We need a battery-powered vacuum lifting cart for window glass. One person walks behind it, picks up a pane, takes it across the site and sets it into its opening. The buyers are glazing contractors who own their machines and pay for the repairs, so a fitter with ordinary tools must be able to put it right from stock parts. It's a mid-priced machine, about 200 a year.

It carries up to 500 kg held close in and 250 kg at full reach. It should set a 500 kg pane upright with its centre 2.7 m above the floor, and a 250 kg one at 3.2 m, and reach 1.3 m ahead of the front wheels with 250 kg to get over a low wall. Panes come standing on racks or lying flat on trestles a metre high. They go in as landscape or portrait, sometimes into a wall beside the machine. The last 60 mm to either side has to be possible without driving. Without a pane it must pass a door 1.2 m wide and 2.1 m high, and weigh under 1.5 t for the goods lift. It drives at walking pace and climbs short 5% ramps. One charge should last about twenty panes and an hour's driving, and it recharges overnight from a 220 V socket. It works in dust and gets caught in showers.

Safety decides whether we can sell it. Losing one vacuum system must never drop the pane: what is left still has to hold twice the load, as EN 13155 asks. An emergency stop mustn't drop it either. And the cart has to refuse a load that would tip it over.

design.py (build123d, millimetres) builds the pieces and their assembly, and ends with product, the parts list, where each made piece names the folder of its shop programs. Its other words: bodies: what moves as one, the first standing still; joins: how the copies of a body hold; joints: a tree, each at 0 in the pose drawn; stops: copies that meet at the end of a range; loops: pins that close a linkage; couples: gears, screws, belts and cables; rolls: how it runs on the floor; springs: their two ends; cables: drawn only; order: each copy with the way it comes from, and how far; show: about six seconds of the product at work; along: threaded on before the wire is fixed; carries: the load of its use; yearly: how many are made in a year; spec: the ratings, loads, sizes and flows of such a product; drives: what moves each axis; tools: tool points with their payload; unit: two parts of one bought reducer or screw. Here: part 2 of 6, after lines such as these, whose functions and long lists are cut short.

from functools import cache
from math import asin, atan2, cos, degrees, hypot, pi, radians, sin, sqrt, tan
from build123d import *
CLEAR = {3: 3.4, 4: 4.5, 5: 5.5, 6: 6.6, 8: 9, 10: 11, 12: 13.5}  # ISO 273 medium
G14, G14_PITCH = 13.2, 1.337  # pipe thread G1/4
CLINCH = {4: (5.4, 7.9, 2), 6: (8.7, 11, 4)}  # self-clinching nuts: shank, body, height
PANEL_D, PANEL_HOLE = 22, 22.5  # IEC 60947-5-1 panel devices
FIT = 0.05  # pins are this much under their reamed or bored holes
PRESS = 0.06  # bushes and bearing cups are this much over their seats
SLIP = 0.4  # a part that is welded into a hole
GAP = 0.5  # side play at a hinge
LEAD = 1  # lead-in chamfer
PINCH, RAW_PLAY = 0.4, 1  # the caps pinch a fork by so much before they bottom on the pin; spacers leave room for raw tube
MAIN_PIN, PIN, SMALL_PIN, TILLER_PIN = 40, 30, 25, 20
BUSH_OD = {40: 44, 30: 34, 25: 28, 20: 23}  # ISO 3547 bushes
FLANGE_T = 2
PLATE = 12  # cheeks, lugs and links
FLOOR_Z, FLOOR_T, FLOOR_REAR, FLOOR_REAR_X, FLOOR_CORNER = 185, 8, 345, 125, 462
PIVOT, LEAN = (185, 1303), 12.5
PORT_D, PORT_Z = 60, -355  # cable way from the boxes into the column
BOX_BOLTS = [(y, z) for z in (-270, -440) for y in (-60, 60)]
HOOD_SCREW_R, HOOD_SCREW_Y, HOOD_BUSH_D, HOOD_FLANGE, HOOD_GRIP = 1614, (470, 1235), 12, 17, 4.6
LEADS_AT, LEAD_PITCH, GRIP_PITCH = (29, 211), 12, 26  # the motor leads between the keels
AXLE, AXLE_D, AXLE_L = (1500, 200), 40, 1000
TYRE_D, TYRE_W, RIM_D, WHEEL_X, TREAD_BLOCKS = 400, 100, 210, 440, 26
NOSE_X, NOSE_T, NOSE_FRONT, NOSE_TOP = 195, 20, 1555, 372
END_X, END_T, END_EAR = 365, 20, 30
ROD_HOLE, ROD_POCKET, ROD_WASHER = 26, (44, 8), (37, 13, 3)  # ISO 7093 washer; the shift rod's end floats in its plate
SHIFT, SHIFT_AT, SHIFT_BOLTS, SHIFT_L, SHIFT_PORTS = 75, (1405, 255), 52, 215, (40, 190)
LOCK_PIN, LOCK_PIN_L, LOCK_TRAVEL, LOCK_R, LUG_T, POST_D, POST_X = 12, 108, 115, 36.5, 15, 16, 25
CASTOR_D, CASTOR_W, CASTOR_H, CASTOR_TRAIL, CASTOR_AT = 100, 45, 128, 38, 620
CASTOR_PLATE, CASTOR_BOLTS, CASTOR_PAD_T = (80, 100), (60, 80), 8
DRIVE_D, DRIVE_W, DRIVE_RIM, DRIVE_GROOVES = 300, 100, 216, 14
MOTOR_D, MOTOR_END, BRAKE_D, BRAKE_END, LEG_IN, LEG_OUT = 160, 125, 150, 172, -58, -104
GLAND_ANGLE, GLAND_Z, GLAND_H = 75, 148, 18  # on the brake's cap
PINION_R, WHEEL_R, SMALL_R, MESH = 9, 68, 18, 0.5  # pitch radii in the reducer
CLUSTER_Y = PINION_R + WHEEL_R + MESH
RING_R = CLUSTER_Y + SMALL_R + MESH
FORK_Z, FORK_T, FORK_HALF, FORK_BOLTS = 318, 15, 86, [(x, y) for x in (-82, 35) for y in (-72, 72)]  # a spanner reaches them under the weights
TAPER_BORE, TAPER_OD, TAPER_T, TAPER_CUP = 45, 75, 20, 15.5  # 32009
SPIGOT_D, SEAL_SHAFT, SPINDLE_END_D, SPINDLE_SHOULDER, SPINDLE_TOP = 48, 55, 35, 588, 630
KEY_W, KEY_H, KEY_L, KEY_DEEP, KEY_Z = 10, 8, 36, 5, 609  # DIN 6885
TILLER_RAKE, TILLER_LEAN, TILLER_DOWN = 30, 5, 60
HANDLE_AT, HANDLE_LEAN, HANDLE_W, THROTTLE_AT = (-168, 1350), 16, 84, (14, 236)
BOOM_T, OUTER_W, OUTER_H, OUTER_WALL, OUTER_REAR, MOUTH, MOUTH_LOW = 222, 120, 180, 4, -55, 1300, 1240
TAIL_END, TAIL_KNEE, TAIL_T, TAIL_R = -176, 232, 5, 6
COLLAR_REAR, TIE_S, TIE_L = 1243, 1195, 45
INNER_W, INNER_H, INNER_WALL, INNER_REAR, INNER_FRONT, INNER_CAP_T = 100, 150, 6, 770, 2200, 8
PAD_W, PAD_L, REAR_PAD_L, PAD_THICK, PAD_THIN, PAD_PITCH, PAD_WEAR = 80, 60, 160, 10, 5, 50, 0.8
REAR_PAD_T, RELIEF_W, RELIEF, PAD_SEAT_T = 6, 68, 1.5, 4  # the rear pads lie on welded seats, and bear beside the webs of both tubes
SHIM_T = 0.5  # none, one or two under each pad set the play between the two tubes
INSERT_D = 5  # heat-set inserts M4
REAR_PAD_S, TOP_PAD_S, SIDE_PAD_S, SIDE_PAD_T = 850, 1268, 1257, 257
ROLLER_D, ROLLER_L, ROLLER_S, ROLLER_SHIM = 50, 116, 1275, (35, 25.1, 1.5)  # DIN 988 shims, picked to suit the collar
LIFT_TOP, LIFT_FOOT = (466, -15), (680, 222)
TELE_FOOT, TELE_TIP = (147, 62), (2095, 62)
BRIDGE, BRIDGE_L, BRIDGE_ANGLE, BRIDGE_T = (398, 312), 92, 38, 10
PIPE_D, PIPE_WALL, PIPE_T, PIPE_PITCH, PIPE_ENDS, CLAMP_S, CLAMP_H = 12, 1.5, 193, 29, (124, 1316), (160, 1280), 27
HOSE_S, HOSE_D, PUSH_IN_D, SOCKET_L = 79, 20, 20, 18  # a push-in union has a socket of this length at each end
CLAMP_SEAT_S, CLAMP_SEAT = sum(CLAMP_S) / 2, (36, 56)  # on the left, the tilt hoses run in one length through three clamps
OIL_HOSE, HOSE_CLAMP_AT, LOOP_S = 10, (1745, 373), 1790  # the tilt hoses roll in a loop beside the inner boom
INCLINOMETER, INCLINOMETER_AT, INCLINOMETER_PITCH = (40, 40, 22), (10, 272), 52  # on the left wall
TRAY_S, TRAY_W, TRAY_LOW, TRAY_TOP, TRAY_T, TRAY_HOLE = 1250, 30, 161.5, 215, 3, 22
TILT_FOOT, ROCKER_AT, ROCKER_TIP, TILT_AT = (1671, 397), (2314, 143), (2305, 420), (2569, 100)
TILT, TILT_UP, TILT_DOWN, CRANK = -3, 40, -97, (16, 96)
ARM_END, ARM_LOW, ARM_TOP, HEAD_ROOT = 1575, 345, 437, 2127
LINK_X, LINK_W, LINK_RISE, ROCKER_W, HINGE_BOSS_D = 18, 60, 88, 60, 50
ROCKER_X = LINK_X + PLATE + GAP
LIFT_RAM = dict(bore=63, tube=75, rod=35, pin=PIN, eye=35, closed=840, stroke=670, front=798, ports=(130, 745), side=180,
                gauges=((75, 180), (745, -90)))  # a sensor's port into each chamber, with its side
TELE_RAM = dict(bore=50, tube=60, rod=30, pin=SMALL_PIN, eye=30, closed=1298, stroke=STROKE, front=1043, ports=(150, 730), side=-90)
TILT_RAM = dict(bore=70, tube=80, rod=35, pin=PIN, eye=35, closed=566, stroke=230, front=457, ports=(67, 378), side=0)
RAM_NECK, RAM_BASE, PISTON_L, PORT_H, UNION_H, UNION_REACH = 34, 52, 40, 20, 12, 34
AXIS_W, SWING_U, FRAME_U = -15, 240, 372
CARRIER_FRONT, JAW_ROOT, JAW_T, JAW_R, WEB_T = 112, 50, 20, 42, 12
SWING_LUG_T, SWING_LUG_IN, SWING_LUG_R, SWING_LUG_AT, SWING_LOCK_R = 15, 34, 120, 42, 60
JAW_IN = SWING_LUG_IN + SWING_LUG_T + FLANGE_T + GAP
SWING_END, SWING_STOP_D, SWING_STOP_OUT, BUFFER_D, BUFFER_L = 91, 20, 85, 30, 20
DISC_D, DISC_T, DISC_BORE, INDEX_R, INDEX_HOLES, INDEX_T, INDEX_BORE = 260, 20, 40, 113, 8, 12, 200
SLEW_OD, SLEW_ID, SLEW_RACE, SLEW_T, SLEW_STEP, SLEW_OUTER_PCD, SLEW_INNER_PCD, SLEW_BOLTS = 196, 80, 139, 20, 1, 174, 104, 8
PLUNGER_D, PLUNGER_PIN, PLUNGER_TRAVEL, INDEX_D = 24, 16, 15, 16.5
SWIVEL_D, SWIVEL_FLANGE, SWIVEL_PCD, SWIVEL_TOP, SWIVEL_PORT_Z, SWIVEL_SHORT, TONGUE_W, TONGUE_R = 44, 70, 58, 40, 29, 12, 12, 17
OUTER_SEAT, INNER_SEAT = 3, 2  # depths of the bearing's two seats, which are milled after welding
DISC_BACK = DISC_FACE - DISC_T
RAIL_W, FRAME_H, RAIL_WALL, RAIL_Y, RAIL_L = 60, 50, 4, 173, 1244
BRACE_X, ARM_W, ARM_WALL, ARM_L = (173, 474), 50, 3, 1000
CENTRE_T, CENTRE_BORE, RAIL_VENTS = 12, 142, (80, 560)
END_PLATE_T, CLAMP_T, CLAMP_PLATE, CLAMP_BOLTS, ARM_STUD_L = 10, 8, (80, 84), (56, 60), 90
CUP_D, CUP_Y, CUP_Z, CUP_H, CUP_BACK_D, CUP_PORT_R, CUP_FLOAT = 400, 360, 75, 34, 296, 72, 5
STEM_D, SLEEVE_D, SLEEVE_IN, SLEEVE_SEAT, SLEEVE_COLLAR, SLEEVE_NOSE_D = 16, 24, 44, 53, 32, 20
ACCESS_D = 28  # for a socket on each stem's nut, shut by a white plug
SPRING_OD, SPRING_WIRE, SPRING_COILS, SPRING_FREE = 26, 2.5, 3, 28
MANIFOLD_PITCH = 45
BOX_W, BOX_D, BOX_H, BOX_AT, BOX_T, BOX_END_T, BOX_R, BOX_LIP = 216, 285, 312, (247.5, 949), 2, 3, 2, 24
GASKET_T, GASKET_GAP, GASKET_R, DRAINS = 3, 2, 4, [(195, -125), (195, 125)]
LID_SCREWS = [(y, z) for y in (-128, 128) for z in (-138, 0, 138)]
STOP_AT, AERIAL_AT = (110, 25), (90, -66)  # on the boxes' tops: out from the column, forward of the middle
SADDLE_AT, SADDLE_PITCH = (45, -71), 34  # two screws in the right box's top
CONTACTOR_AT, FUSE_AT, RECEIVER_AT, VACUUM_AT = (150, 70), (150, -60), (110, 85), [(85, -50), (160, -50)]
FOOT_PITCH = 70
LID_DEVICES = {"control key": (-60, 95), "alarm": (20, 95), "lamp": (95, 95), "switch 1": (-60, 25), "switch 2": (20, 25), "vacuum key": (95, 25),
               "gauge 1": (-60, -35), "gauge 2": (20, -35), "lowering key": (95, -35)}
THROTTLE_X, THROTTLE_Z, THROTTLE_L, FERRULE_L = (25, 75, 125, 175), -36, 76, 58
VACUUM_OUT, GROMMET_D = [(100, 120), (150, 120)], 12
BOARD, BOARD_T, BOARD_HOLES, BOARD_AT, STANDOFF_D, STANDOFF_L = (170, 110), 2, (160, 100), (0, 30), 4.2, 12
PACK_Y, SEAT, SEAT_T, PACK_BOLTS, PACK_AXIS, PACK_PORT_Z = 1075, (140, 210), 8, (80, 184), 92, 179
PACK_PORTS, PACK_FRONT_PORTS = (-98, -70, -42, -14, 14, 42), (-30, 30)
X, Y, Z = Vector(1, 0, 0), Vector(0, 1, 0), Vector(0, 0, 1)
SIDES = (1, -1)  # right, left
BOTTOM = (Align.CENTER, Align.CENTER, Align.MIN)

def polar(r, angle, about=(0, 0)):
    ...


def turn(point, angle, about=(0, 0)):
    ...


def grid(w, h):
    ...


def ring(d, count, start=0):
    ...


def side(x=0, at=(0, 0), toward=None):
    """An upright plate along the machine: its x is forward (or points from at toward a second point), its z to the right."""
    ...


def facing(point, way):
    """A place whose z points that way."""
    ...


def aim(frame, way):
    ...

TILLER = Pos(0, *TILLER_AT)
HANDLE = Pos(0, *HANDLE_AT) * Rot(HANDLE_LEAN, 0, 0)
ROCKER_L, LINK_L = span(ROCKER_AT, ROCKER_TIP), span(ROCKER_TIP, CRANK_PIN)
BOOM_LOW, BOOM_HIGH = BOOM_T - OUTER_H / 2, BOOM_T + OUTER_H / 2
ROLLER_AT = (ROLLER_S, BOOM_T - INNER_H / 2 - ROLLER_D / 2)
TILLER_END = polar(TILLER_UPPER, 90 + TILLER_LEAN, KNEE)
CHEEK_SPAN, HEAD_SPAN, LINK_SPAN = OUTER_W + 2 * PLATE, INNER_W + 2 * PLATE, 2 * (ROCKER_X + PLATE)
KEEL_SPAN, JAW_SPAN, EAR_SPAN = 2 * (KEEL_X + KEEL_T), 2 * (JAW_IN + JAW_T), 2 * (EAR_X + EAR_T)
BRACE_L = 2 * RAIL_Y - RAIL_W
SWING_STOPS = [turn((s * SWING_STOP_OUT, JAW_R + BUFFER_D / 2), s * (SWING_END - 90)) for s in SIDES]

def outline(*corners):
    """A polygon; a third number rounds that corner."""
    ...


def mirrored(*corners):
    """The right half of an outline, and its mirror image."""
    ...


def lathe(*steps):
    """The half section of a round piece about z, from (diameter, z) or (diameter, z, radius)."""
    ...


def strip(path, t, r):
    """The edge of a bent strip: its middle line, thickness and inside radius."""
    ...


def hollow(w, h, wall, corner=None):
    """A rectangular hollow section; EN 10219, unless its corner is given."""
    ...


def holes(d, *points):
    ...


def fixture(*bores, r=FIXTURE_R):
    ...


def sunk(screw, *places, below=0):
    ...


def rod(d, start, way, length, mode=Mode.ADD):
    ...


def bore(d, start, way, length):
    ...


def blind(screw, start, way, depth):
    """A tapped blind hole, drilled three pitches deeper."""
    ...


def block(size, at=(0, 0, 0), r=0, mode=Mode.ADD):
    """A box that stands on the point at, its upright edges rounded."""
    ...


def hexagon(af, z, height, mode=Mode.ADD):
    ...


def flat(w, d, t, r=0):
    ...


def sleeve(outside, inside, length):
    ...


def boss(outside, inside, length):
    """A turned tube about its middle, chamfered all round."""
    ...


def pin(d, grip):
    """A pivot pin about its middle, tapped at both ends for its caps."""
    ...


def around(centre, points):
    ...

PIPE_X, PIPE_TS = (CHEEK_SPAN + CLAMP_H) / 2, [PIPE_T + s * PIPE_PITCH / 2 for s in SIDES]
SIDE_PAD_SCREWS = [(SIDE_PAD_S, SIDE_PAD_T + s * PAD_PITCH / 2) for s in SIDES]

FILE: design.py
def make_outer_boom():
    """Along y about its own axis; the mouth is cut back below, to make room for the roller."""
    with BuildPart() as boom:
        extrude(Plane.XZ.offset(-MOUTH) * hollow(OUTER_W, OUTER_H, OUTER_WALL), MOUTH - OUTER_REAR)
        extrude(Plane.YZ * outline((MOUTH, OUTER_H / 2), (MOUTH_LOW, -OUTER_H / 2), (MOUTH, -OUTER_H / 2)), OUTER_W, both=True, mode=Mode.SUBTRACT)
        holes(HOSE_D, *[side(0, (HOSE_S, t - BOOM_T)) for t in PIPE_TS])
        holes(CLEAR[4], *[side(0, (s, t - BOOM_T)) for s, t in SIDE_PAD_SCREWS])
        for s in SIDES:
            bore(CLEAR[4], (s * PAD_PITCH / 2, TOP_PAD_S, OUTER_H / 2), -Z, 2 * OUTER_WALL)
            bore(4, (-OUTER_W / 2, INCLINOMETER_AT[0] + s * INCLINOMETER_PITCH / 2, INCLINOMETER_AT[1] - BOOM_T), X, 2 * OUTER_WALL)
    return boom.part


def make_tail_side():
    with BuildPart() as plate:
        extrude(outline((OUTER_REAR, BOOM_LOW), (OUTER_REAR, BOOM_HIGH), (TAIL_END, TAIL_KNEE, TAIL_R + TAIL_T), (TAIL_END, BOOM_LOW, TAIL_R + TAIL_T)), TAIL_T)
    return plate.part


TAIL_PATH = [(OUTER_REAR - 1.4, BOOM_HIGH - 4), (TAIL_END + TAIL_T / 2, TAIL_KNEE - 1.4), (TAIL_END + TAIL_T / 2, BOOM_LOW + TAIL_T / 2), (OUTER_REAR, BOOM_LOW + TAIL_T / 2)]


def make_tail_cap():
    with BuildPart() as cap:
        extrude(strip(TAIL_PATH, TAIL_T, TAIL_R), OUTER_W - 2 * TAIL_T)
    return cap.part


def make_cheek():
    with BuildPart() as cheek:
        extrude(outline((-150, 218, 10), (-150, 0, 20), (-90, -95, 20), (33, -114, 20), (180, -22, 15), (180, 218, 25)), PLATE)
        holes(MAIN_PIN, (0, 0))
        holes(SMALL_PIN, TELE_FOOT)
        fixture(TELE_FOOT)
        block((HOSE_D + 6, 3 * PIPE_PITCH, PLATE), (HOSE_S, PIPE_TS[0], 0), HOSE_D / 2 + 2, Mode.SUBTRACT)
        holes(8, (CLAMP_S[0], PIPE_T))
    return cheek.part


def make_lift_lug():
    """It carries the lift rod's pin below the boom, and stands above it as a slinging ear."""
    with BuildPart() as lug:
        extrude(outline((425, -50, 36), (492, -50, 36), (636, 160, 20), (600, 266, 20), (470, 408, 30), (382, 335, 30), (407, 150, 50)), PLATE)
        holes(PIN, LIFT_TOP)
        fixture(LIFT_TOP)
    return lug.part


def make_lug_bridge():
    return flat(OUTER_W, BRIDGE_L, BRIDGE_T)


def collar_side(s):
    with BuildPart() as plate:
        extrude(outline((COLLAR_REAR, BOOM_HIGH), (COLLAR_REAR, 170, 10), (TIE_S, 150, 10), (TIE_S, BOOM_LOW - PLATE, 3), (1250, ROLLER_AT[1] - 30, 20),
                        (MOUTH + 5, ROLLER_AT[1] - 30, 28), (MOUTH + 5, BOOM_HIGH)), PLATE)
        holes(SMALL_PIN, ROLLER_AT)
        holes(8, (CLAMP_S[1], PIPE_T))
        sunk(4, *[facing((*p, PLATE if s > 0 else 0), s * Z) for p in SIDE_PAD_SCREWS], below=SHIM_T)
    return plate.part


def make_right_collar():
    return collar_side(1)


def make_left_collar():
    return collar_side(-1)


def make_collar_top():
    with BuildPart() as plate:
        extrude(mirrored((CHEEK_SPAN / 2, COLLAR_REAR), (CHEEK_SPAN / 2, MOUTH + 5)), PLATE)
        sunk(4, *[(s * PAD_PITCH / 2, TOP_PAD_S, PLATE) for s in SIDES])
    return plate.part


def make_collar_tie():
    return flat(OUTER_W, TIE_L, PLATE)


def make_roller():
    return boss(ROLLER_D, BUSH_OD[SMALL_PIN], ROLLER_L)


def wear_pad(length, t, hole=0, width=PAD_W):
    """With plain holes, or countersunk below its running face."""
    with BuildPart() as pad:
        block((width, length, t), r=6)
        if hole:
            holes(hole, *[(s * PAD_PITCH / 2, 0) for s in SIDES])
        else:
            sunk(5, *[(s * PAD_PITCH / 2, 0, t) for s in SIDES], below=PAD_WEAR)
    return pad.part


def make_mouth_top_pad():
    return wear_pad(PAD_L, PAD_THICK, INSERT_D)


def make_mouth_side_pad():
    return wear_pad(PAD_L, PAD_THIN, INSERT_D)


def make_pad_seat():
    """It squares off the inner tube's round corners; the flare grooves under both its edges are welded full."""
    return wear_pad(REAR_PAD_L, PAD_SEAT_T, CLEAR[5], INNER_W)


def make_seat_shim():
    return wear_pad(REAR_PAD_L, SHIM_T, CLEAR[5], INNER_W)


def make_rear_pad():
    """Both lands are backed over their whole width: 3 MPa at the rated load with the boom out, 4.1 where the limiter cuts."""
    with BuildPart() as pad:
        block((INNER_W, REAR_PAD_L, REAR_PAD_T), r=6)
        block((RELIEF_W, REAR_PAD_L, RELIEF), (0, 0, REAR_PAD_T - RELIEF), mode=Mode.SUBTRACT)
        sunk(5, *[(s * PAD_PITCH / 2, 0, REAR_PAD_T - RELIEF) for s in SIDES])
    return pad.part


def make_rear_side_pad():
    return wear_pad(REAR_PAD_L, PAD_THIN)


def make_mouth_shim():
    return wear_pad(PAD_L, SHIM_T, CLEAR[4])


def make_rear_shim():
    return wear_pad(REAR_PAD_L, SHIM_T, CLEAR[5])


def make_boom_pipe():
    return sleeve(PIPE_D, PIPE_D - 2 * PIPE_WALL, PIPE_ENDS[1] - PIPE_ENDS[0])


def make_clamp_seat():
    with BuildPart() as seat:
        block((*CLAMP_SEAT, PLATE), r=4)
        holes(8, (0, 0))
    return seat.part


TRAY_PATH = [(CHEEK_SPAN / 2, TRAY_LOW), (CHEEK_SPAN / 2 + TRAY_W, TRAY_LOW), (CHEEK_SPAN / 2 + TRAY_W, TRAY_TOP)]


def make_hose_tray():
    """The tilt hoses' loop rolls out on it. x to the left of the boom, y above the pivot, z along the boom."""
    with BuildPart() as tray:
        extrude(strip(TRAY_PATH, TRAY_T, TRAY_T), LOOP_S - TRAY_S)
        holes(TRAY_HOLE, facing((CHEEK_SPAN / 2, PIPE_T, CLAMP_S[1] - TRAY_S), X))
    return tray.part


def make_main_pin():
    return pin(MAIN_PIN, CHEEK_SPAN)


def make_lift_pin():
    return pin(PIN, CHEEK_SPAN)


def make_foot_pin():
    return pin(PIN, KEEL_SPAN)


def make_cheek_pin():
    return pin(SMALL_PIN, CHEEK_SPAN)


def spacer(d, room, eye):
    """One of two that centre a cylinder's eye between its plates."""
    return sleeve(d + 10, d + 1, (room - eye) / 2 - GAP - RAW_PLAY)


def make_lift_spacer():
    return spacer(PIN, OUTER_W, LIFT_RAM["eye"])


def make_eye_spacer():
    return spacer(PIN, INNER_W, TILT_RAM["eye"])


def make_cheek_spacer():
    return spacer(SMALL_PIN, OUTER_W, TELE_RAM["eye"])


def make_tip_spacer():
    return spacer(SMALL_PIN, INNER_W, TELE_RAM["eye"])


# ================================================================ inner boom and tilt linkage
def make_inner_boom():
    with BuildPart() as boom:
        extrude(Plane.XZ.offset(-INNER_FRONT) * hollow(INNER_W, INNER_H, INNER_WALL), INNER_FRONT - INNER_REAR)
        holes(5, *[(s * PAD_PITCH / 2, REAR_PAD_S) for s in SIDES])
        holes(5, *[side(0, (REAR_PAD_S, s * PAD_PITCH / 2)) for s in SIDES])
    return boom.part


def make_inner_cap():
    return flat(INNER_W, INNER_H, INNER_CAP_T, 2 * INNER_WALL)


def make_head_plate():
    with BuildPart() as plate:
        extrude(outline((ARM_END, 372), (ARM_END, 420, 10), (1620, ARM_TOP, 30), (2120, ARM_TOP, 30), (2287, 338, 100), (2625, 135, 38), (2605, 55, 34), (2066, 32, 28),
                        (2066, 92, 28), (HEAD_ROOT, 98, 20), (HEAD_ROOT, ARM_LOW, 18), (1610, ARM_LOW, 20)), PLATE)
        holes(PIN, TILT_FOOT, ROCKER_AT, TILT_AT)
        holes(SMALL_PIN, TELE_TIP)
        holes(8, HOSE_CLAMP_AT)
        fixture(TILT_FOOT, TILT_AT)
    return plate.part


def make_arm_tie():
    return flat(INNER_W, 40, 10)


def make_head_pin():
    return pin(PIN, HEAD_SPAN)


def make_tip_pin():
    return pin(SMALL_PIN, HEAD_SPAN)


def make_link_pin():
    return pin(PIN, LINK_SPAN)


def make_link_spacer():
    return sleeve(PIN + 10, PIN + 1, 2 * (LINK_X - GAP))


def make_hinge_boss():
    return boss(HINGE_BOSS_D, BUSH_OD[PIN], INNER_W - 2 * (FLANGE_T + GAP))


def make_rocker_plate():
    with BuildPart() as plate:
        with BuildSketch():
            SlotCenterPoint((ROCKER_L / 2, 0), (0, 0), ROCKER_W)
            Circle(HINGE_BOSS_D / 2 + 12)
        extrude(amount=PLATE)
        holes(HINGE_BOSS_D + SLIP, (0, 0))
        holes(PIN, (ROCKER_L, 0))
    return plate.part


def make_arched_link():
    """The arch clears the tilt boss when the cups face down."""
    with BuildPart() as link:
        with BuildSketch():
            SlotArc(Edge.make_three_point_arc((0, 0), (LINK_L / 2, LINK_RISE), (LINK_L, 0)), LINK_W)
        extrude(amount=PLATE)
        holes(BUSH_OD[PIN], (0, 0), (LINK_L, 0))
    return link.part


# ================================================================ wrist
def make_carrier_side():
    top, low = AXIS_W + JAW_SPAN / 2 + 8, AXIS_W - JAW_SPAN / 2 - 8
    with BuildPart() as plate:
        extrude(outline((-40, -30, 40), (20, low, 30), (CARRIER_FRONT, low, 6), (CARRIER_FRONT, top, 6), (70, top + 12, 20), (CRANK[0] + 22, CRANK[1] + 34, 30), (CRANK[0] - 30, CRANK[1] + 30, 30)), PLATE)
        holes(HINGE_BOSS_D + SLIP, (0, 0))
        holes(PIN, CRANK)
    return plate.part


def jaw(lock):
    """About the swing pin; its tongue lies between the carrier's sides."""
    neck, root = CARRIER_FRONT + 2 - SWING_U, JAW_ROOT - SWING_U
    with BuildPart() as plate:
        extrude(mirrored((ROCKER_X, root), (ROCKER_X, neck), (JAW_R, neck + 12), (JAW_R, JAW_R - 4, JAW_R - 4)), JAW_T)
        holes(PIN, (0, 0))
        if lock:
            holes(PLUNGER_D, (0, -SWING_LOCK_R))
    return plate.part


def make_upper_jaw():
    return jaw(True)


def make_lower_jaw():
    return jaw(False)


def make_carrier_web():
    return flat(2 * ROCKER_X, 2 * JAW_IN, WEB_T)


def make_swing_pin():
    return pin(PIN, JAW_SPAN)


def make_swing_lug():
    """About the swing pin, with an index hole every 45 degrees."""
    with BuildPart() as lug:
        with BuildSketch():
            with Locations((0, SWING_LUG_AT)):
                Circle(SWING_LUG_R)
            split(bisect_by=Plane.XZ.offset(SWING_U - FRAME_U - DISC_BACK))
        extrude(amount=SWING_LUG_T)
        holes(BUSH_OD[PIN], (0, 0))
        fixture((0, 0), r=30)
        holes(INDEX_D, *[polar(SWING_LOCK_R, a) for a in range(-180, 1, 45)])
        holes(SWING_STOP_D + SLIP, *SWING_STOPS)
    return lug.part


def make_swing_stop():
    """Through both lugs; its lower end carries the buffer that meets the lower jaw."""
    return sleeve(SWING_STOP_D, 0, SWING_LUG_IN + SWING_LUG_T + JAW_SPAN / 2)


INNER_BOLTS, OUTER_BOLTS, SWIVEL_BOLTS = ring(SLEW_INNER_PCD, SLEW_BOLTS, 180 / SLEW_BOLTS), ring(SLEW_OUTER_PCD, SLEW_BOLTS), ring(SWIVEL_PCD, 2, 90)


def make_rotary_disc():
    """A flat seat and a spigot for the slewing bearing's inner ring."""
    seat = DISC_T - INNER_SEAT
    with BuildPart() as disc:
        Cylinder(DISC_D / 2, DISC_T, align=BOTTOM)
        revolve(lathe((SLEW_ID - FIT, seat), (SLEW_OD + 2, seat), (SLEW_OD + 2, DISC_T), (SLEW_ID - FIT, DISC_T)), Axis.Z, mode=Mode.SUBTRACT)
        holes(DISC_BORE, (0, 0))
        holes(PLUNGER_D, (0, -INDEX_R))
        for p in INNER_BOLTS:
            blind(8, (*p, seat), -Z, 11)
        holes(6, *SWIVEL_BOLTS)
    return disc.part


def make_index_ring():
    """It takes the lock pin, and runs 4 clear of the disc."""
    with BuildPart() as index:
        Cylinder(DISC_D / 2, INDEX_T, align=BOTTOM)
        holes(INDEX_BORE, (0, 0))
        holes(INDEX_D, *ring(2 * INDEX_R, INDEX_HOLES))
    return index.part


# ================================================================ cup frame
CENTRE_DRAINS = ring(2 * INDEX_R, 4, 45)  # under four of the index holes


def make_centre_plate():
    """The recess in its back seats and centres the slewing bearing's outer ring."""
    with BuildPart() as plate:
        block((2 * BRACE_X[0] - RAIL_W, BRACE_L, CENTRE_T))
        holes(CENTRE_BORE, (0, 0))
        block((TONGUE_W, CENTRE_BORE / 2 + 2 - TONGUE_R, CENTRE_T), (0, (CENTRE_BORE / 2 + 2 + TONGUE_R) / 2, 0))  # drives the rotary union
        bore(SLEW_OD + FIT, (0, 0, 0), Z, OUTER_SEAT)
        holes(8, *OUTER_BOLTS)
        holes(CLEAR[6], *CENTRE_DRAINS)
    return plate.part


def make_rail():
    with BuildPart() as rail:
        extrude(Plane.YZ * hollow(RAIL_W, FRAME_H, RAIL_WALL), RAIL_L / 2, both=True)
        holes(8, *[facing((s * x, 0, 0), Y) for s in SIDES for x in RAIL_VENTS])
    return rail.part


def brace(*ys):
    with BuildPart() as tube:
        extrude(Plane.XZ * hollow(RAIL_W, FRAME_H, RAIL_WALL), BRACE_L / 2, both=True)
        holes(CLEAR[6], *[side(0, (y, 0)) for y in ys])
    return tube.part


def make_inner_brace():
    return brace(-MANIFOLD_PITCH, 0, MANIFOLD_PITCH)


def make_outer_brace():
    return brace(0)


def cup_arm(start, cups, vents=()):
    with BuildPart() as arm:
        extrude(Plane.XZ.offset(-ARM_L / 2) * hollow(ARM_W, FRAME_H, ARM_WALL), ARM_L / 2 - start)
        for y in cups:
            bore(SLEEVE_D + SLIP, (0, y, FRAME_H / 2), -Z, 2 * ARM_WALL)
            bore(ACCESS_D, (0, y, -FRAME_H / 2), Z, 2 * ARM_WALL)
        for y in vents:
            holes(CLEAR[6], side(0, (y, 0)))
    return arm.part


def make_cup_arm():
    return cup_arm(-ARM_L / 2, (-CUP_Y, CUP_Y), (0,))


def make_stub_arm():
    return cup_arm(RAIL_Y + RAIL_W / 2, (CUP_Y,))


def clamp_plate(t, hole):
    with BuildPart() as plate:
        block((*CLAMP_PLATE, t), r=8)
        holes(hole, *grid(*CLAMP_BOLTS))
    return plate.part


def make_rail_end():
    return clamp_plate(END_PLATE_T, 8)


def make_arm_clamp():
    return clamp_plate(CLAMP_T, CLEAR[8])


def make_stem_sleeve():
    """Welded into the arm's front wall: guide for the stem, seat and pilot for the spring."""
    nose = CUP_Z - CUP_FLOAT
    with BuildPart() as guide:
        revolve(lathe((STEM_D, SLEEVE_IN), (SLEEVE_D - 1, SLEEVE_IN), (SLEEVE_D, SLEEVE_IN + 0.5), (SLEEVE_D, FRAME_H), (SLEEVE_COLLAR, FRAME_H), (SLEEVE_COLLAR, SLEEVE_SEAT), (SLEEVE_NOSE_D, SLEEVE_SEAT),
                      (SLEEVE_NOSE_D, nose - 0.5), (SLEEVE_NOSE_D - 1, nose), (STEM_D, nose)), Axis.Z)
    return guide.part


def make_cup_spring():
    return sleeve(SPRING_OD, SPRING_OD - 2 * SPRING_WIRE, CUP_Z - SLEEVE_SEAT)


# ================================================================ boxes: x out from the column, y forward, z up from their middle
BOX_PORT = tuple(a - b for a, b in zip(turn((0, PORT_Z), LEAN, PIVOT), BOX_AT))
BOX_FIXINGS = [tuple(a - b for a, b in zip(turn(p, LEAN, PIVOT), BOX_AT)) for p in BOX_BOLTS]
BOX_FLOOR, BOX_MOUTH = BOX_END_T - BOX_H / 2, (BOX_D - 2 * BOX_LIP, BOX_H - 2 * BOX_LIP)
SADDLE_SCREWS = around(SADDLE_AT, [(0, s * SADDLE_PITCH / 2) for s in SIDES])


def box_path(s):
    """Back, both ends and the two lips for the lid, from one blank."""
    back, lip, end = s * BOX_T / 2, s * (BOX_W - BOX_T / 2), (BOX_D - BOX_T) / 2
    return [(lip, BOX_LIP - BOX_D / 2), (lip, -end), (back, -end), (back, end), (lip, end), (lip, BOX_D / 2 - BOX_LIP)]


def box_shell(s):
    with BuildPart() as shell:
        extrude(strip(box_path(s), BOX_T, BOX_R), -BOX_FLOOR, both=True)
        bore(PORT_D, (0, *BOX_PORT), s * X, BOX_T)
        for p in BOX_FIXINGS:
            bore(CLEAR[8], (0, *p), s * X, BOX_T)
        for p in LID_SCREWS:
            bore(CLINCH[4][0], (s * BOX_W, *p), -s * X, BOX_T)
        if s < 0:
            for x in THROTTLE_X:
                bore(CLEAR[6], (-x, -BOX_D / 2, THROTTLE_Z), Y, BOX_T)
            for x, z in VACUUM_OUT:
                bore(GROMMET_D, (-x, -BOX_D / 2, z), Y, BOX_T)
    return shell.part


def make_right_box():
    return box_shell(1)


def make_left_box():
    return box_shell(-1)


def box_end(s, d, points):
    with BuildPart() as plate:
        block((BOX_W, BOX_D, BOX_END_T), (s * BOX_W / 2, 0, 0), BOX_R + BOX_T)
        holes(d, *[(s * x, y) for x, y in points])
    return plate.part


def feet(*centres):
    return [(x, y + s * FOOT_PITCH / 2) for x, y in centres for s in SIDES]


def make_right_box_top():
    with BuildPart() as top:
        add(box_end(1, PANEL_HOLE, [STOP_AT]))
        holes(CLEAR[4], *SADDLE_SCREWS)
    return top.part


def make_left_box_top():
    return box_end(-1, PANEL_HOLE, [AERIAL_AT])


def make_right_box_bottom():
    return box_end(1, CLEAR[5], feet(CONTACTOR_AT, FUSE_AT) + DRAINS)


def make_left_box_bottom():
    return box_end(-1, CLEAR[5], feet(RECEIVER_AT, *VACUUM_AT) + DRAINS)


def make_box_lip():
    """One above and one below close the frame that the gasket lies on."""
    return flat(BOX_MOUTH[0], BOX_LIP - BOX_END_T, BOX_T)


def make_lid_gasket():
    """Closed-cell foam, squeezed by a third."""
    with BuildPart() as gasket:
        block((BOX_D, BOX_H, GASKET_T), r=GASKET_R)
        block((*BOX_MOUTH, GASKET_T), r=GASKET_R, mode=Mode.SUBTRACT)
        holes(CLEAR[4], *LID_SCREWS)
    return gasket.part


def box_lid(d, points):
    with BuildPart() as lid:
        block((BOX_D, BOX_H, BOX_T), r=4)
        holes(CLEAR[4], *LID_SCREWS)
        holes(d, *points)
    return lid.part


def make_right_lid():
    return box_lid(STANDOFF_D, around(BOARD_AT, grid(*BOARD_HOLES)))


def make_left_lid():
    return box_lid(PANEL_HOLE, LID_DEVICES.values())


def make_valve_board():
    with BuildPart() as board:
        block((*BOARD, BOARD_T))
        holes(3.2, *grid(*BOARD_HOLES))
    return board.part


# ================================================================ standard parts
AF = {6: 10, 8: 13, 10: 16, 12: 18, 16: 24}


def make_hex_bolt(d, length):
    with BuildPart() as bolt:
        hexagon(AF[d], 0, {6: 4, 8: 5.3, 10: 6.4, 12: 7.5}[d])
        rod(d, (0, 0, 0), -Z, length)
    return bolt.part


def make_cap_screw(d, length):
    with BuildPart() as screw:
        rod({5: 8.5, 6: 10, 8: 13}[d], (0, 0, 0), Z, d)
        rod(d, (0, 0, 0), -Z, length)
        hexagon(0.78 * d, 0.45 * d, d, Mode.SUBTRACT)
    return screw.part


def make_button_screw(d, length):
    head, high = {3: 5.7, 4: 7.6, 5: 9.5, 6: 10.5, 8: 14}[d], 0.55 * d
    with BuildPart() as screw:
        with BuildSketch(Plane.XZ):
            with BuildLine():
                Polyline((0.4 * d, high), (0, high), (0, -length), (d / 2, -length), (d / 2, 0), (head / 2, 0), (head / 2, 0.08 * d))
                RadiusArc((0.4 * d, high), (head / 2, 0.08 * d), 0.9 * d)
            make_face()
        revolve(axis=Axis.Z)
        hexagon(0.62 * d, 0.2 * d, d, Mode.SUBTRACT)
    return screw.part


def make_sunk_screw(d, length):
    with BuildPart() as screw:
        revolve(lathe((0, 0), (2.24 * d, 0), (d, -0.62 * d), (d, -length), (0, -length)), Axis.Z)
        hexagon(0.62 * d, -0.4 * d, d, Mode.SUBTRACT)
    return screw.part


def make_lock_nut(d):
    body, top = {8: (6.8, 9.2), 12: (10.8, 14.4), 16: (10.5, 16)}[d]
    with BuildPart() as nut:
        hexagon(AF[d], 0, body)
        rod(0.9 * AF[d], (0, 0, 0), Z, top)
        Hole(d / 2)
    return nut.part


def make_shoulder_screw(d, length, thread, tail):
    """ISO 7379, from under its head."""
    with BuildPart() as screw:
        revolve(lathe((0, 0.7 * d), (1.55 * d, 0.7 * d), (1.55 * d, 0), (d - FIT, 0), (d - FIT, -length), (thread, -length), (thread, -length - tail), (0, -length - tail)), Axis.Z)
        hexagon(d / 2, 0.3 * d, d, Mode.SUBTRACT)
    return screw.part


def make_ring_nut(d, outside, t):
    with BuildPart() as nut:
        Cylinder(outside / 2, t, align=BOTTOM)
        Hole(d / 2)
        with PolarLocations(outside / 2, 4):
            Box(d / 8, d / 6, 2 * t, mode=Mode.SUBTRACT)
    return nut.part


def make_flanged_bush(d, length, flange, t=FLANGE_T):
    """The flange stands on z = 0."""
    with BuildPart() as bush:
        revolve(lathe((d, t), (flange, t), (flange, 0), (BUSH_OD[d] + PRESS, 0), (BUSH_OD[d] + PRESS, t - length + 1), (BUSH_OD[d] - 0.7, t - length), (d, t - length)), Axis.Z)
    return bush.part


def make_plain_bush(d, length):
    with BuildPart() as bush:
        revolve(lathe((d, 0), (BUSH_OD[d] - 0.7, 0), (BUSH_OD[d] + PRESS, 1), (BUSH_OD[d] + PRESS, length - 1), (BUSH_OD[d] - 0.7, length), (d, length)), Axis.Z)
    return bush.part


def make_threaded_rod(d, length):
    with BuildPart() as stud:
        rod(d, (0, 0, 0), -Z, length)
    return stud.part


def make_clinch_nut(d):
    shank, body, height = CLINCH[d]
    with BuildPart() as nut:
        revolve(lathe((d, -0.9), (shank, -0.9), (shank, 0), (body, 0), (body, height), (d, height)), Axis.Z)
    return nut.part


def make_insert(length):
    with BuildPart() as insert:
        rod(INSERT_D, (0, 0, 0), -Z, length)
        Hole(2)
    return insert.part


def make_hood_bush():
    """It stands on the side wall and takes the screw's force off the plastic."""
    with BuildPart() as bush:
        revolve(lathe((6.4, 0), (HOOD_BUSH_D, 0), (HOOD_BUSH_D, HOOD_GRIP), (HOOD_FLANGE, HOOD_GRIP), (HOOD_FLANGE, HOOD_GRIP + 1), (6.4, HOOD_GRIP + 1)), Axis.Z)
    return bush.part


def make_grommet(hole, t):
    """A flange on the side it is pushed in from, a tapered barb on the other."""
    inside, lip, barb = hole - 4, hole + 4, hole + 1.4
    with BuildPart() as grommet:
        revolve(lathe((inside, -2), (lip, -2, 1), (lip, 0), (hole, 0), (hole, t), (barb, t), (hole - 1, t + 2), (inside, t + 2)), Axis.Z)
    return grommet.part


def make_blanking_plug(hole, t):
    """A thin cap on a hollow, barbed skirt."""
    with BuildPart() as plug:
        revolve(lathe((0, -1), (hole + 2, -1), (hole + 3, 0), (hole, 0), (hole, t), (hole + 1, t), (hole - 1, t + 3), (hole - 2.4, t + 3), (hole - 2.4, 0), (0, 0)), Axis.Z)
    return plug.part


def make_cord_grip():
    """Four ways for the motor leads, on a tapped steel foot."""
    with BuildPart() as grip:
        block((40, 24, 44), r=3)
        for x, z in grid(LEAD_PITCH, LEAD_PITCH):
            bore(9.2, (x, -12, LEADS_AT[1] - FLOOR_Z + z), Y, 24)
        for s in SIDES:
            bore(6, (s * GRIP_PITCH / 2, 0, 0), Z, 10)
    return grip.part


def make_key():
    with BuildPart() as key:
        with BuildSketch():
            SlotOverall(KEY_L, KEY_W, rotation=90)
        extrude(amount=KEY_H)
    return key.part


def make_taper_cup():
    with BuildPart() as cup:
        revolve(lathe((62.8, 0), (TAPER_OD, 0, 1), (TAPER_OD, TAPER_CUP), (70.8, TAPER_CUP)), Axis.Z)
    return cup.part


def make_taper_cone():
    """Inner ring, with its row of rollers drawn as one cone."""
    with BuildPart() as cone:
        revolve(lathe((TAPER_BORE, 0), (54, 0), (63.5, 1.5), (70.5, TAPER_CUP - 0.4), (60, TAPER_CUP + 1), (60, TAPER_T), (TAPER_BORE, TAPER_T, 1)), Axis.Z)
    return cone.part


def make_shaft_seal():
    with BuildPart() as seal:
        revolve(lathe((59, 0), (TAPER_OD, 0), (TAPER_OD, 8), (69, 8), (69, 2.2), (61, 2.2), (61, 7.5), (59, 7.5), (SEAL_SHAFT, 5.8), (58, 2.2)), Axis.Z)
    return seal.part


def make_plunger_body():
    with BuildPart() as body:
        rod(PLUNGER_D, (0, 0, 0), -Z, DISC_T)
        hexagon(27, 0, 10)
        Hole(PLUNGER_PIN / 2 + 0.03)
    return body.part


def make_plunger_pin():
    tip = -DISC_T - PLUNGER_TRAVEL
    with BuildPart() as plunger:
        revolve(lathe((0, tip), (PLUNGER_PIN - 2, tip), (PLUNGER_PIN, tip + 1), (PLUNGER_PIN, 10), (22, 10), (20, 24, 6), (33, 34, 3), (28, 42, 4), (0, 42)), Axis.Z)
    return plunger.part


def make_detent_pin():
    with BuildPart() as lock:
        revolve(lathe((0, -LOCK_PIN_L), (LOCK_PIN - 2, -LOCK_PIN_L), (LOCK_PIN, 2 - LOCK_PIN_L), (LOCK_PIN, 0), (20, 0), (20, 9, 2), (0, 9)), Axis.Z)
        with Locations((0, -22, 4.5)):
            Torus(15, 1.5)
    return lock.part


# ================================================================ hydraulic cylinders: along x, pins along z
def eye(ram, x, way):
    with Locations((x, 0, 0)):
        Cylinder(ram["pin"], ram["eye"])
    with Locations((x + way * RAM_NECK / 2, 0, 0)):
        Box(RAM_NECK + 1, 1.5 * ram["pin"], ram["eye"])
    holes(ram["pin"] + 0.1, (x, 0))


def ports(ram):
    """The faces of the port blocks; the first two have their load-holding valves."""
    places = [*[(x, ram["side"]) for x in ram["ports"]], *ram.get("gauges", ())]
    return [Rot(angle, 0, 0) * facing((x, ram["tube"] / 2 + PORT_H, 0), Y) for x, angle in places]


def make_barrel(ram):
    room = RAM_BASE + PISTON_L + ram["stroke"]
    with BuildPart() as barrel:
        rod(ram["tube"], (RAM_NECK, 0, 0), X, ram["front"] - RAM_NECK)
        chamfer(barrel.edges().filter_by(GeomType.CIRCLE), 2)
        for port in ports(ram):
            rod(30, port.position, -aim(port, Z), PORT_H + 8)
            bore(G14, port.position, -aim(port, Z), 14)
        bore(ram["bore"], (RAM_BASE, 0, 0), X, room - RAM_BASE)
        bore(ram["rod"] + 0.1, (room, 0, 0), X, ram["front"])
        eye(ram, 0, 1)
    return barrel.part

def make_piston_rod(ram):
    """Drawn closed."""
    with BuildPart() as piston:
        rod(ram["bore"] - 0.1, (RAM_BASE, 0, 0), X, PISTON_L)
        rod(ram["rod"], (RAM_BASE, 0, 0), X, ram["closed"] - RAM_NECK + 2 - RAM_BASE)
        eye(ram, ram["closed"], -1)
    return piston.part


SHIFT_GLAND, SHIFT_PISTON, SHIFT_TIP = 25, 30, NOSE_X - END_X + ROD_WASHER[2]


def make_shift_barrel():
    """From its front flange, along z; ports toward +y."""
    with BuildPart() as barrel:
        block((70, 70, 15), r=8)
        rod(50, (0, 0, 0), Z, SHIFT_L)
        for z in SHIFT_PORTS:
            rod(30, (0, 25 + PORT_H, z), -Y, PORT_H + 6)
            bore(G14, (0, 25 + PORT_H, z), -Y, 14)
        bore(40, (0, 0, SHIFT_GLAND), Z, SHIFT_PISTON + 2 * SHIFT)
        bore(25.1, (0, 0, 0), Z, SHIFT_GLAND)
        holes(8, *grid(SHIFT_BOLTS, SHIFT_BOLTS))
    return barrel.part


def make_shift_rod():
    with BuildPart() as piston:
        rod(39.9, (0, 0, SHIFT_GLAND + SHIFT), Z, SHIFT_PISTON)
        rod(25, (0, 0, SHIFT_TIP), Z, SHIFT_GLAND + SHIFT - SHIFT_TIP)
        bore(12, (0, 0, SHIFT_TIP), Z, 26)
    return piston.part


def make_banjo():
    """G1/4 banjo union; the hose leaves along +x."""
    with BuildPart() as union:
        rod(G14, (0, 0, 0), -Z, 11)
        rod(26, (0, 0, 0), Z, 2 * UNION_H - 4)
        hexagon(22, 2 * UNION_H - 4, 9)
        rod(15, (0, 0, UNION_H), X, UNION_REACH)
    return union.part


TRANSDUCER_L = 48


def make_pressure_sensor():
    """One on each side of the lift piston, inside the holding valves."""
    with BuildPart() as sensor:
        rod(G14, (0, 0, 0), -Z, 11)
        hexagon(22, 0, 10)
        revolve(lathe((0, 10), (20, 10), (20, TRANSDUCER_L - 12, 2), (12, TRANSDUCER_L - 12), (12, TRANSDUCER_L), (0, TRANSDUCER_L)), Axis.Z)
    return sensor.part


def make_throttle_valve():
    """In line along z; mounted at +y, knob at -y."""
    with BuildPart() as valve:
        block((30, 30, THROTTLE_L), (0, 0, -THROTTLE_L / 2), 3)
        rod(14, (0, 0, 0), -Y, 36)
        rod(24, (0, -32, 0), -Y, 16)
        for s in SIDES:
            bore(G14, (0, 0, s * THROTTLE_L / 2), -s * Z, 14)
        bore(6, (0, 15, 0), -Y, 10)
        bore(6, (-15, 0, 0), X, 10)
    return valve.part


def make_hose_end():
    with BuildPart() as end:
        rod(G14, (0, 0, 0), -Z, 11)
        hexagon(19, 0, 14)
        revolve(lathe((0, 14), (13, 14), (13, 20), (19, 20, 1), (19, FERRULE_L, 2), (0, FERRULE_L)), Axis.Z)
    return end.part


def make_pipe_union():
    """From the pipe's end. It is pushed on by hand, and comes off with its collet pressed; no tool has to reach it."""
    grip = PIPE_D - PRESS
    with BuildPart() as union:
        revolve(lathe((grip, 0), (grip, LEAD - SOCKET_L), (PIPE_D + LEAD, -SOCKET_L), (PUSH_IN_D - 2, -SOCKET_L), (PUSH_IN_D - 2, 3 - SOCKET_L), (PUSH_IN_D, 3 - SOCKET_L), (PUSH_IN_D, 2), (15, 5), (15, SOCKET_L),
                      (6, SOCKET_L), (6, 0)), Axis.Z)
    return union.part


def make_pipe_clamp(d):
    """DIN 3015-3 twin clamp; the pipes run along x. Its two halves and its cover plate are drawn as one."""
    with BuildPart() as clamp:
        block((30, 53, CLAMP_H), r=3)
        holes(d, *[facing((0, s * PIPE_PITCH / 2, CLAMP_H / 2), X) for s in SIDES])
        Hole(CLEAR[8] / 2)
    return clamp.part


def make_power_pack():
    """Centre block with pump and relief valve, motor and contactor to the right, tank to the left, four valves on top, the motor's speed controller in front of it."""
    with BuildPart() as pack:
        block((110, SEAT[1] - 6, 8), r=6)
        block((110, 110, 162), r=5)
        rod(125, (55, 0, PACK_AXIS), X, 205)
        rod(175, (-75, 0, PACK_AXIS), -X, 250)
        fillet(pack.edges().filter_by(GeomType.CIRCLE).group_by(Axis.X)[0], 20)
        rod(120, (-55, 0, PACK_AXIS), -X, 20)
        rod(40, (-230, 0, PACK_AXIS), Z, 105)  # filler and breather
        block((60, 50, 45), (190, 0, PACK_AXIS + 58), 8)  # pump contactor
        for x in (175, 205):
            rod(12, (x, -25, PACK_AXIS + 85), -Y, 12)
        block((130, 42, 80), (160, 79, PACK_AXIS - 40), 4)  # speed controller, with its fins
        for k in range(-3, 4):
            block((8, 12, 80), (160 + 16 * k, 94, PACK_AXIS - 40), mode=Mode.SUBTRACT)
        block((145, 100, 35), (-22, 0, 162), 3)  # manifold
        block((40, 100, 16), (-92, 0, 181), 3)
        for x in (-90, -50, -10, 30):
            block((36, 70, 38), (x, 0, 197), 3)
            rod(32, (x, -80, 217), Y, 160)
        for x in PACK_PORTS[1:]:
            rod(16, (x, -50, PACK_PORT_Z), -Y, 15)
        rod(16, (PACK_PORTS[0], -50, PACK_PORT_Z + 10), -Y, 15)
        rod(16, (50, 0, PACK_PORT_Z), X, 12)  # socket for the coils
        for x in PACK_FRONT_PORTS:
            rod(16, (x, 50, PACK_PORT_Z), Y, 15)
        holes(CLEAR[8], *grid(*PACK_BOLTS))
    return pack.part


# ================================================================ wheels: axle along z
def make_front_tyre():
    """Solid 4.00-8 with a block tread."""
    half = TYRE_W / 2

    def carcass(less):
        return lathe((RIM_D, -38), (RIM_D + 60, less / 2 - half, 40), (TYRE_D - 8 - 2 * less, less / 2 - half + 3, 14), (TYRE_D - 2 * less, -15), (TYRE_D - 2 * less, 15),
                     (TYRE_D - 8 - 2 * less, half - less / 2 - 3, 14), (RIM_D + 60, half - less / 2, 40), (RIM_D, 38))

    with BuildPart() as tyre:
        revolve(carcass(0), Axis.Z)
        for z in (-17, 17):
            revolve(lathe((TYRE_D - 14, z - 2.5), (TYRE_D + 2, z - 3), (TYRE_D + 2, z + 3), (TYRE_D - 14, z + 2.5)), Axis.Z, mode=Mode.SUBTRACT)
        for z, wide, start in ((0, 34, 0), (38, 42, 180 / TREAD_BLOCKS), (-38, 42, 180 / TREAD_BLOCKS)):
            with Locations((0, 0, z)):
                with PolarLocations(TYRE_D / 2, TREAD_BLOCKS, start):
                    Box(12 if z == 0 else 26, 9, wide, mode=Mode.SUBTRACT)
    return tyre.part


HUB_IN, HUB_OUT = END_X + END_T - WHEEL_X, AXLE_L / 2 - WHEEL_X


def make_front_rim():
    """Split rim bolted to its hub, with the outer rings of two 6008."""
    with BuildPart() as rim:
        revolve(lathe((RIM_D, -38), (RIM_D, 38), (RIM_D + 12, 42), (RIM_D - 8, 42), (RIM_D - 22, 10, 6), (100, 10, 4), (78, HUB_OUT - 4, 3), (60.2, HUB_OUT - 4),
                      (60.2, HUB_IN + 6), (78, HUB_IN + 6), (90, -4), (RIM_D - 22, -4), (RIM_D - 8, -42), (RIM_D + 12, -42)), Axis.Z)
        for p in ring(140, 5, 20):
            extrude(Pos(*p, 10) * outline(*ring(20, 6)), 11)
    return rim.part


def make_wheel_bearings():
    """The inner rings and balls of two 6008 on their distance tube."""
    with BuildPart() as bearings:
        revolve(lathe((AXLE_D, HUB_IN), (50, HUB_IN), (50, HUB_IN + 7), (60, HUB_IN + 7), (60, HUB_IN + 22), (48, HUB_IN + 22), (48, HUB_OUT - 20), (60, HUB_OUT - 20), (60, HUB_OUT - 5),
                      (50, HUB_OUT - 5), (50, HUB_OUT), (AXLE_D, HUB_OUT)), Axis.Z)
    return bearings.part


CASTOR_AXLE, CASTOR_HUB = (0, -CASTOR_TRAIL, CASTOR_D / 2 - CASTOR_H), CASTOR_W / 2 + 2


def make_castor_plate():
    with BuildPart() as plate:
        block((*CASTOR_PLATE, 3), (0, 0, -3), 6)
        holes(CLEAR[8], *grid(*CASTOR_BOLTS))
        revolve(lathe((0, -3), (46, -3), (54, -9), (12, -9), (12, -17.2), (20, -17.2), (16, -19), (0, -19)), Axis.Z)
    return plate.part


def make_castor_fork():
    outside = CASTOR_HUB + 4
    with BuildPart() as fork:
        extrude(Plane.YZ * outline((26, -14), (-30, -14), (-CASTOR_TRAIL - 18, CASTOR_AXLE[2] - 14, 12), (-CASTOR_TRAIL + 12, CASTOR_AXLE[2] - 14, 12), (26, -28)), outside, both=True)
        block((2 * CASTOR_HUB + 0.6, 200, 100), (0, 0, -117), mode=Mode.SUBTRACT)
        rod(56, (0, 0, -9.1), -Z, 5)
        bore(12.2, (0, 0, 0), -Z, 20)
        rod(12, Vector(CASTOR_AXLE) - (outside + 6) * X, X, 2 * outside + 12)
        for s in SIDES:
            rod(19, Vector(CASTOR_AXLE) + s * outside * X, s * X, 5)
    return fork.part


def make_castor_wheel():
    half, web = CASTOR_W / 2, CASTOR_W / 2 - 5
    with BuildPart() as wheel:
        revolve(lathe((12.2, -CASTOR_HUB), (24, -CASTOR_HUB), (24, -web), (68, -web), (72, -half), (CASTOR_D, -half, 11), (CASTOR_D, half, 11), (72, half), (68, web), (24, web),
                      (24, CASTOR_HUB), (12.2, CASTOR_HUB)), Axis.Z)
    return wheel.part


# The drive wheel: x forward, y up, z to the right. Its gears are drawn as their pitch cylinders
GEAR_Z, RING_Z, MOTOR_Z = (-96, -76), (-48, -28), (-5, 105)
GLAND = facing((*polar(BRAKE_D / 2 + 1, GLAND_ANGLE), GLAND_Z), polar(1, GLAND_ANGLE))


def make_drive_case():
    """Gear case that is also the fork's leg, its top flange, and the motor housing that carries the wheel."""
    top = FORK_Z - DRIVE_D / 2
    with BuildPart() as case:
        extrude(Pos(0, 0, LEG_OUT) * outline((-62, top), (-62, -66, 55), (CLUSTER_Y + 78, -80, 72), (CLUSTER_Y + 78, 70, 60), (70, 110, 30), (70, top)), LEG_IN - LEG_OUT)
        block((2 * FORK_HALF - 4, 13, 50 - LEG_OUT), (0, top - 6.5, LEG_OUT))
        revolve(lathe((0, LEG_IN), (90, LEG_IN), (90, RING_Z[1] + 3), (MOTOR_D, RING_Z[1] + 3), (MOTOR_D, MOTOR_END, 5), (0, MOTOR_END)), Axis.Z)
        block((44, 14, 58), (0, MOTOR_D / 2 + 3, 62), 3)  # terminal board
        for z in (72, 91, 110):
            rod(11, (0, MOTOR_D / 2 + 10, z), Y, 10)
        bore(140, (0, 0, MOTOR_Z[0] - 10), Z, MOTOR_Z[1] - MOTOR_Z[0] + 20)
        bore(20.1, (0, 0, GEAR_Z[0] - 2), Z, MOTOR_END - GEAR_Z[0] + 2)
        bore(2 * WHEEL_R + 4, (CLUSTER_Y, 0, GEAR_Z[0] - 0.2), Z, GEAR_Z[1] - GEAR_Z[0] + 0.4)
        bore(25.1, (CLUSTER_Y, 0, GEAR_Z[1]), Z, LEG_IN - GEAR_Z[1])
        for x, y in FORK_BOLTS:
            bore(10, (y, top, x), -Y, 13)
    return case.part


def make_drive_cover():
    with BuildPart() as cover:
        revolve(lathe((0, LEG_OUT), (104, LEG_OUT), (96, LEG_OUT - 24, 8), (0, LEG_OUT - 24)), Axis.Z)
    return cover.part


def make_drive_stator():
    with BuildPart() as stator:
        revolve(lathe((81, MOTOR_Z[0] + 15), (88, MOTOR_Z[0], 4), (126, MOTOR_Z[0], 4), (130, MOTOR_Z[0] + 15), (140, MOTOR_Z[0] + 15), (140, MOTOR_Z[1] - 15), (130, MOTOR_Z[1] - 15),
                      (126, MOTOR_Z[1], 4), (88, MOTOR_Z[1], 4), (81, MOTOR_Z[1] - 15)), Axis.Z)
    return stator.part


def make_drive_rotor():
    """Pinion, shaft, magnet pack and the brake's friction disc."""
    with BuildPart() as rotor:
        rod(2 * PINION_R, (0, 0, GEAR_Z[0]), Z, GEAR_Z[1] - GEAR_Z[0] + 1)
        rod(20, (0, 0, GEAR_Z[1] + 1), Z, MOTOR_END + 9 - GEAR_Z[1])
        rod(80, (0, 0, MOTOR_Z[0] + 15), Z, MOTOR_Z[1] - MOTOR_Z[0] - 30)
        rod(110, (0, 0, MOTOR_END + 4), Z, 8)
    return rotor.part


def make_drive_cluster():
    with BuildPart() as cluster:
        rod(2 * WHEEL_R, (0, 0, GEAR_Z[0]), Z, GEAR_Z[1] - GEAR_Z[0])
        rod(25, (0, 0, GEAR_Z[1]), Z, RING_Z[0] - GEAR_Z[1])
        rod(2 * SMALL_R, (0, 0, RING_Z[0]), Z, RING_Z[1] - RING_Z[0])
    return cluster.part


def make_drive_brake():
    """Spring-applied brake and Hall board under their cap."""
    with BuildPart() as brake:
        revolve(lathe((22, MOTOR_END), (BRAKE_D, MOTOR_END), (BRAKE_D, BRAKE_END - 8, 6), (70, BRAKE_END - 8), (66, BRAKE_END, 3), (0, BRAKE_END), (0, MOTOR_END + 12.2), (114, MOTOR_END + 12.2),
                      (114, MOTOR_END + 3.8), (22, MOTOR_END + 3.8)), Axis.Z)
        for p in ring(112, 3, 30):
            rod(11, (*p, BRAKE_END - 8), Z, 5)
        rod(8, (0, 0, BRAKE_END), Z, 3)
        with Locations(GLAND):
            Cylinder(11, 4, align=(Align.CENTER, Align.CENTER, Align.MAX))
    return brake.part


def make_brake_gland():
    with BuildPart() as gland:
        hexagon(20, 0, 4)
        hexagon(20, 6, 8)
        revolve(lathe((0, 0), (16, 0), (16, GLAND_H, 3), (0, GLAND_H)), Axis.Z)
    return gland.part


def make_drive_bearing():
    return sleeve(2 * RING_R + 7.9, MOTOR_D, 20)


def make_drive_hub():
    """Rim, with the ring gear on its left and two bearing seats."""
    half, seat = DRIVE_W / 2 - 2, 2 * RING_R + 8
    with BuildPart() as hub:
        revolve(lathe((2 * RING_R, -half), (DRIVE_RIM, -half), (DRIVE_RIM, half), (MOTOR_D + 30, half), (MOTOR_D + 26, half - 8), (MOTOR_D + 2, half - 8), (MOTOR_D + 2, 30.2), (seat, 30.2),
                      (seat, -20.2), (2 * RING_R, -20.2)), Axis.Z)
    return hub.part


def make_drive_tyre():
    """Solid, with a rounded crown and a diamond tread."""
    half = DRIVE_W / 2

    def carcass(less):
        return lathe((DRIVE_RIM, less - half), (DRIVE_D - 14 - 2 * less, less - half, 16), (DRIVE_D + 2 - 2 * less, 0, 100), (DRIVE_D - 14 - 2 * less, half - less, 16), (DRIVE_RIM, half - less))

    with BuildPart() as tyre:
        revolve(carcass(0), Axis.Z)
        for slant in (-42, 42):
            with PolarLocations(DRIVE_D / 2 - 4, DRIVE_GROOVES):
                Box(34, 3.5, 1.2 * DRIVE_W, rotation=(slant, 0, 0), mode=Mode.SUBTRACT)
        revolve(carcass(3.5), Axis.Z)
    return tyre.part


# ================================================================ tiller head: z along it, from its foot
@cache
def handle_skin():
    rows = [(-8, -36, 40, 72), (45, -52, 44, HANDLE_W), (120, -64, 50, HANDLE_W), (196, -58, 58, HANDLE_W)]  # z, rear, front, width
    with BuildPart() as skin:
        for z, rear, front, width in rows:
            with BuildSketch(Pos(0, (rear + front) / 2, z)):
                RectangleRounded(width, front - rear, 16)
        loft()
        extrude(Plane.YZ * outline((-26, 150), (52, 150), (66, 250, 20), (56, 284, 12), (-22, 268, 6)), HANDLE_W / 2 - 3, both=True)
    return skin.part


TILLER_TOP = HANDLE.inverse() * TILLER * Pos(0, *TILLER_END) * Rot(TILLER_LEAN, 0, 0)
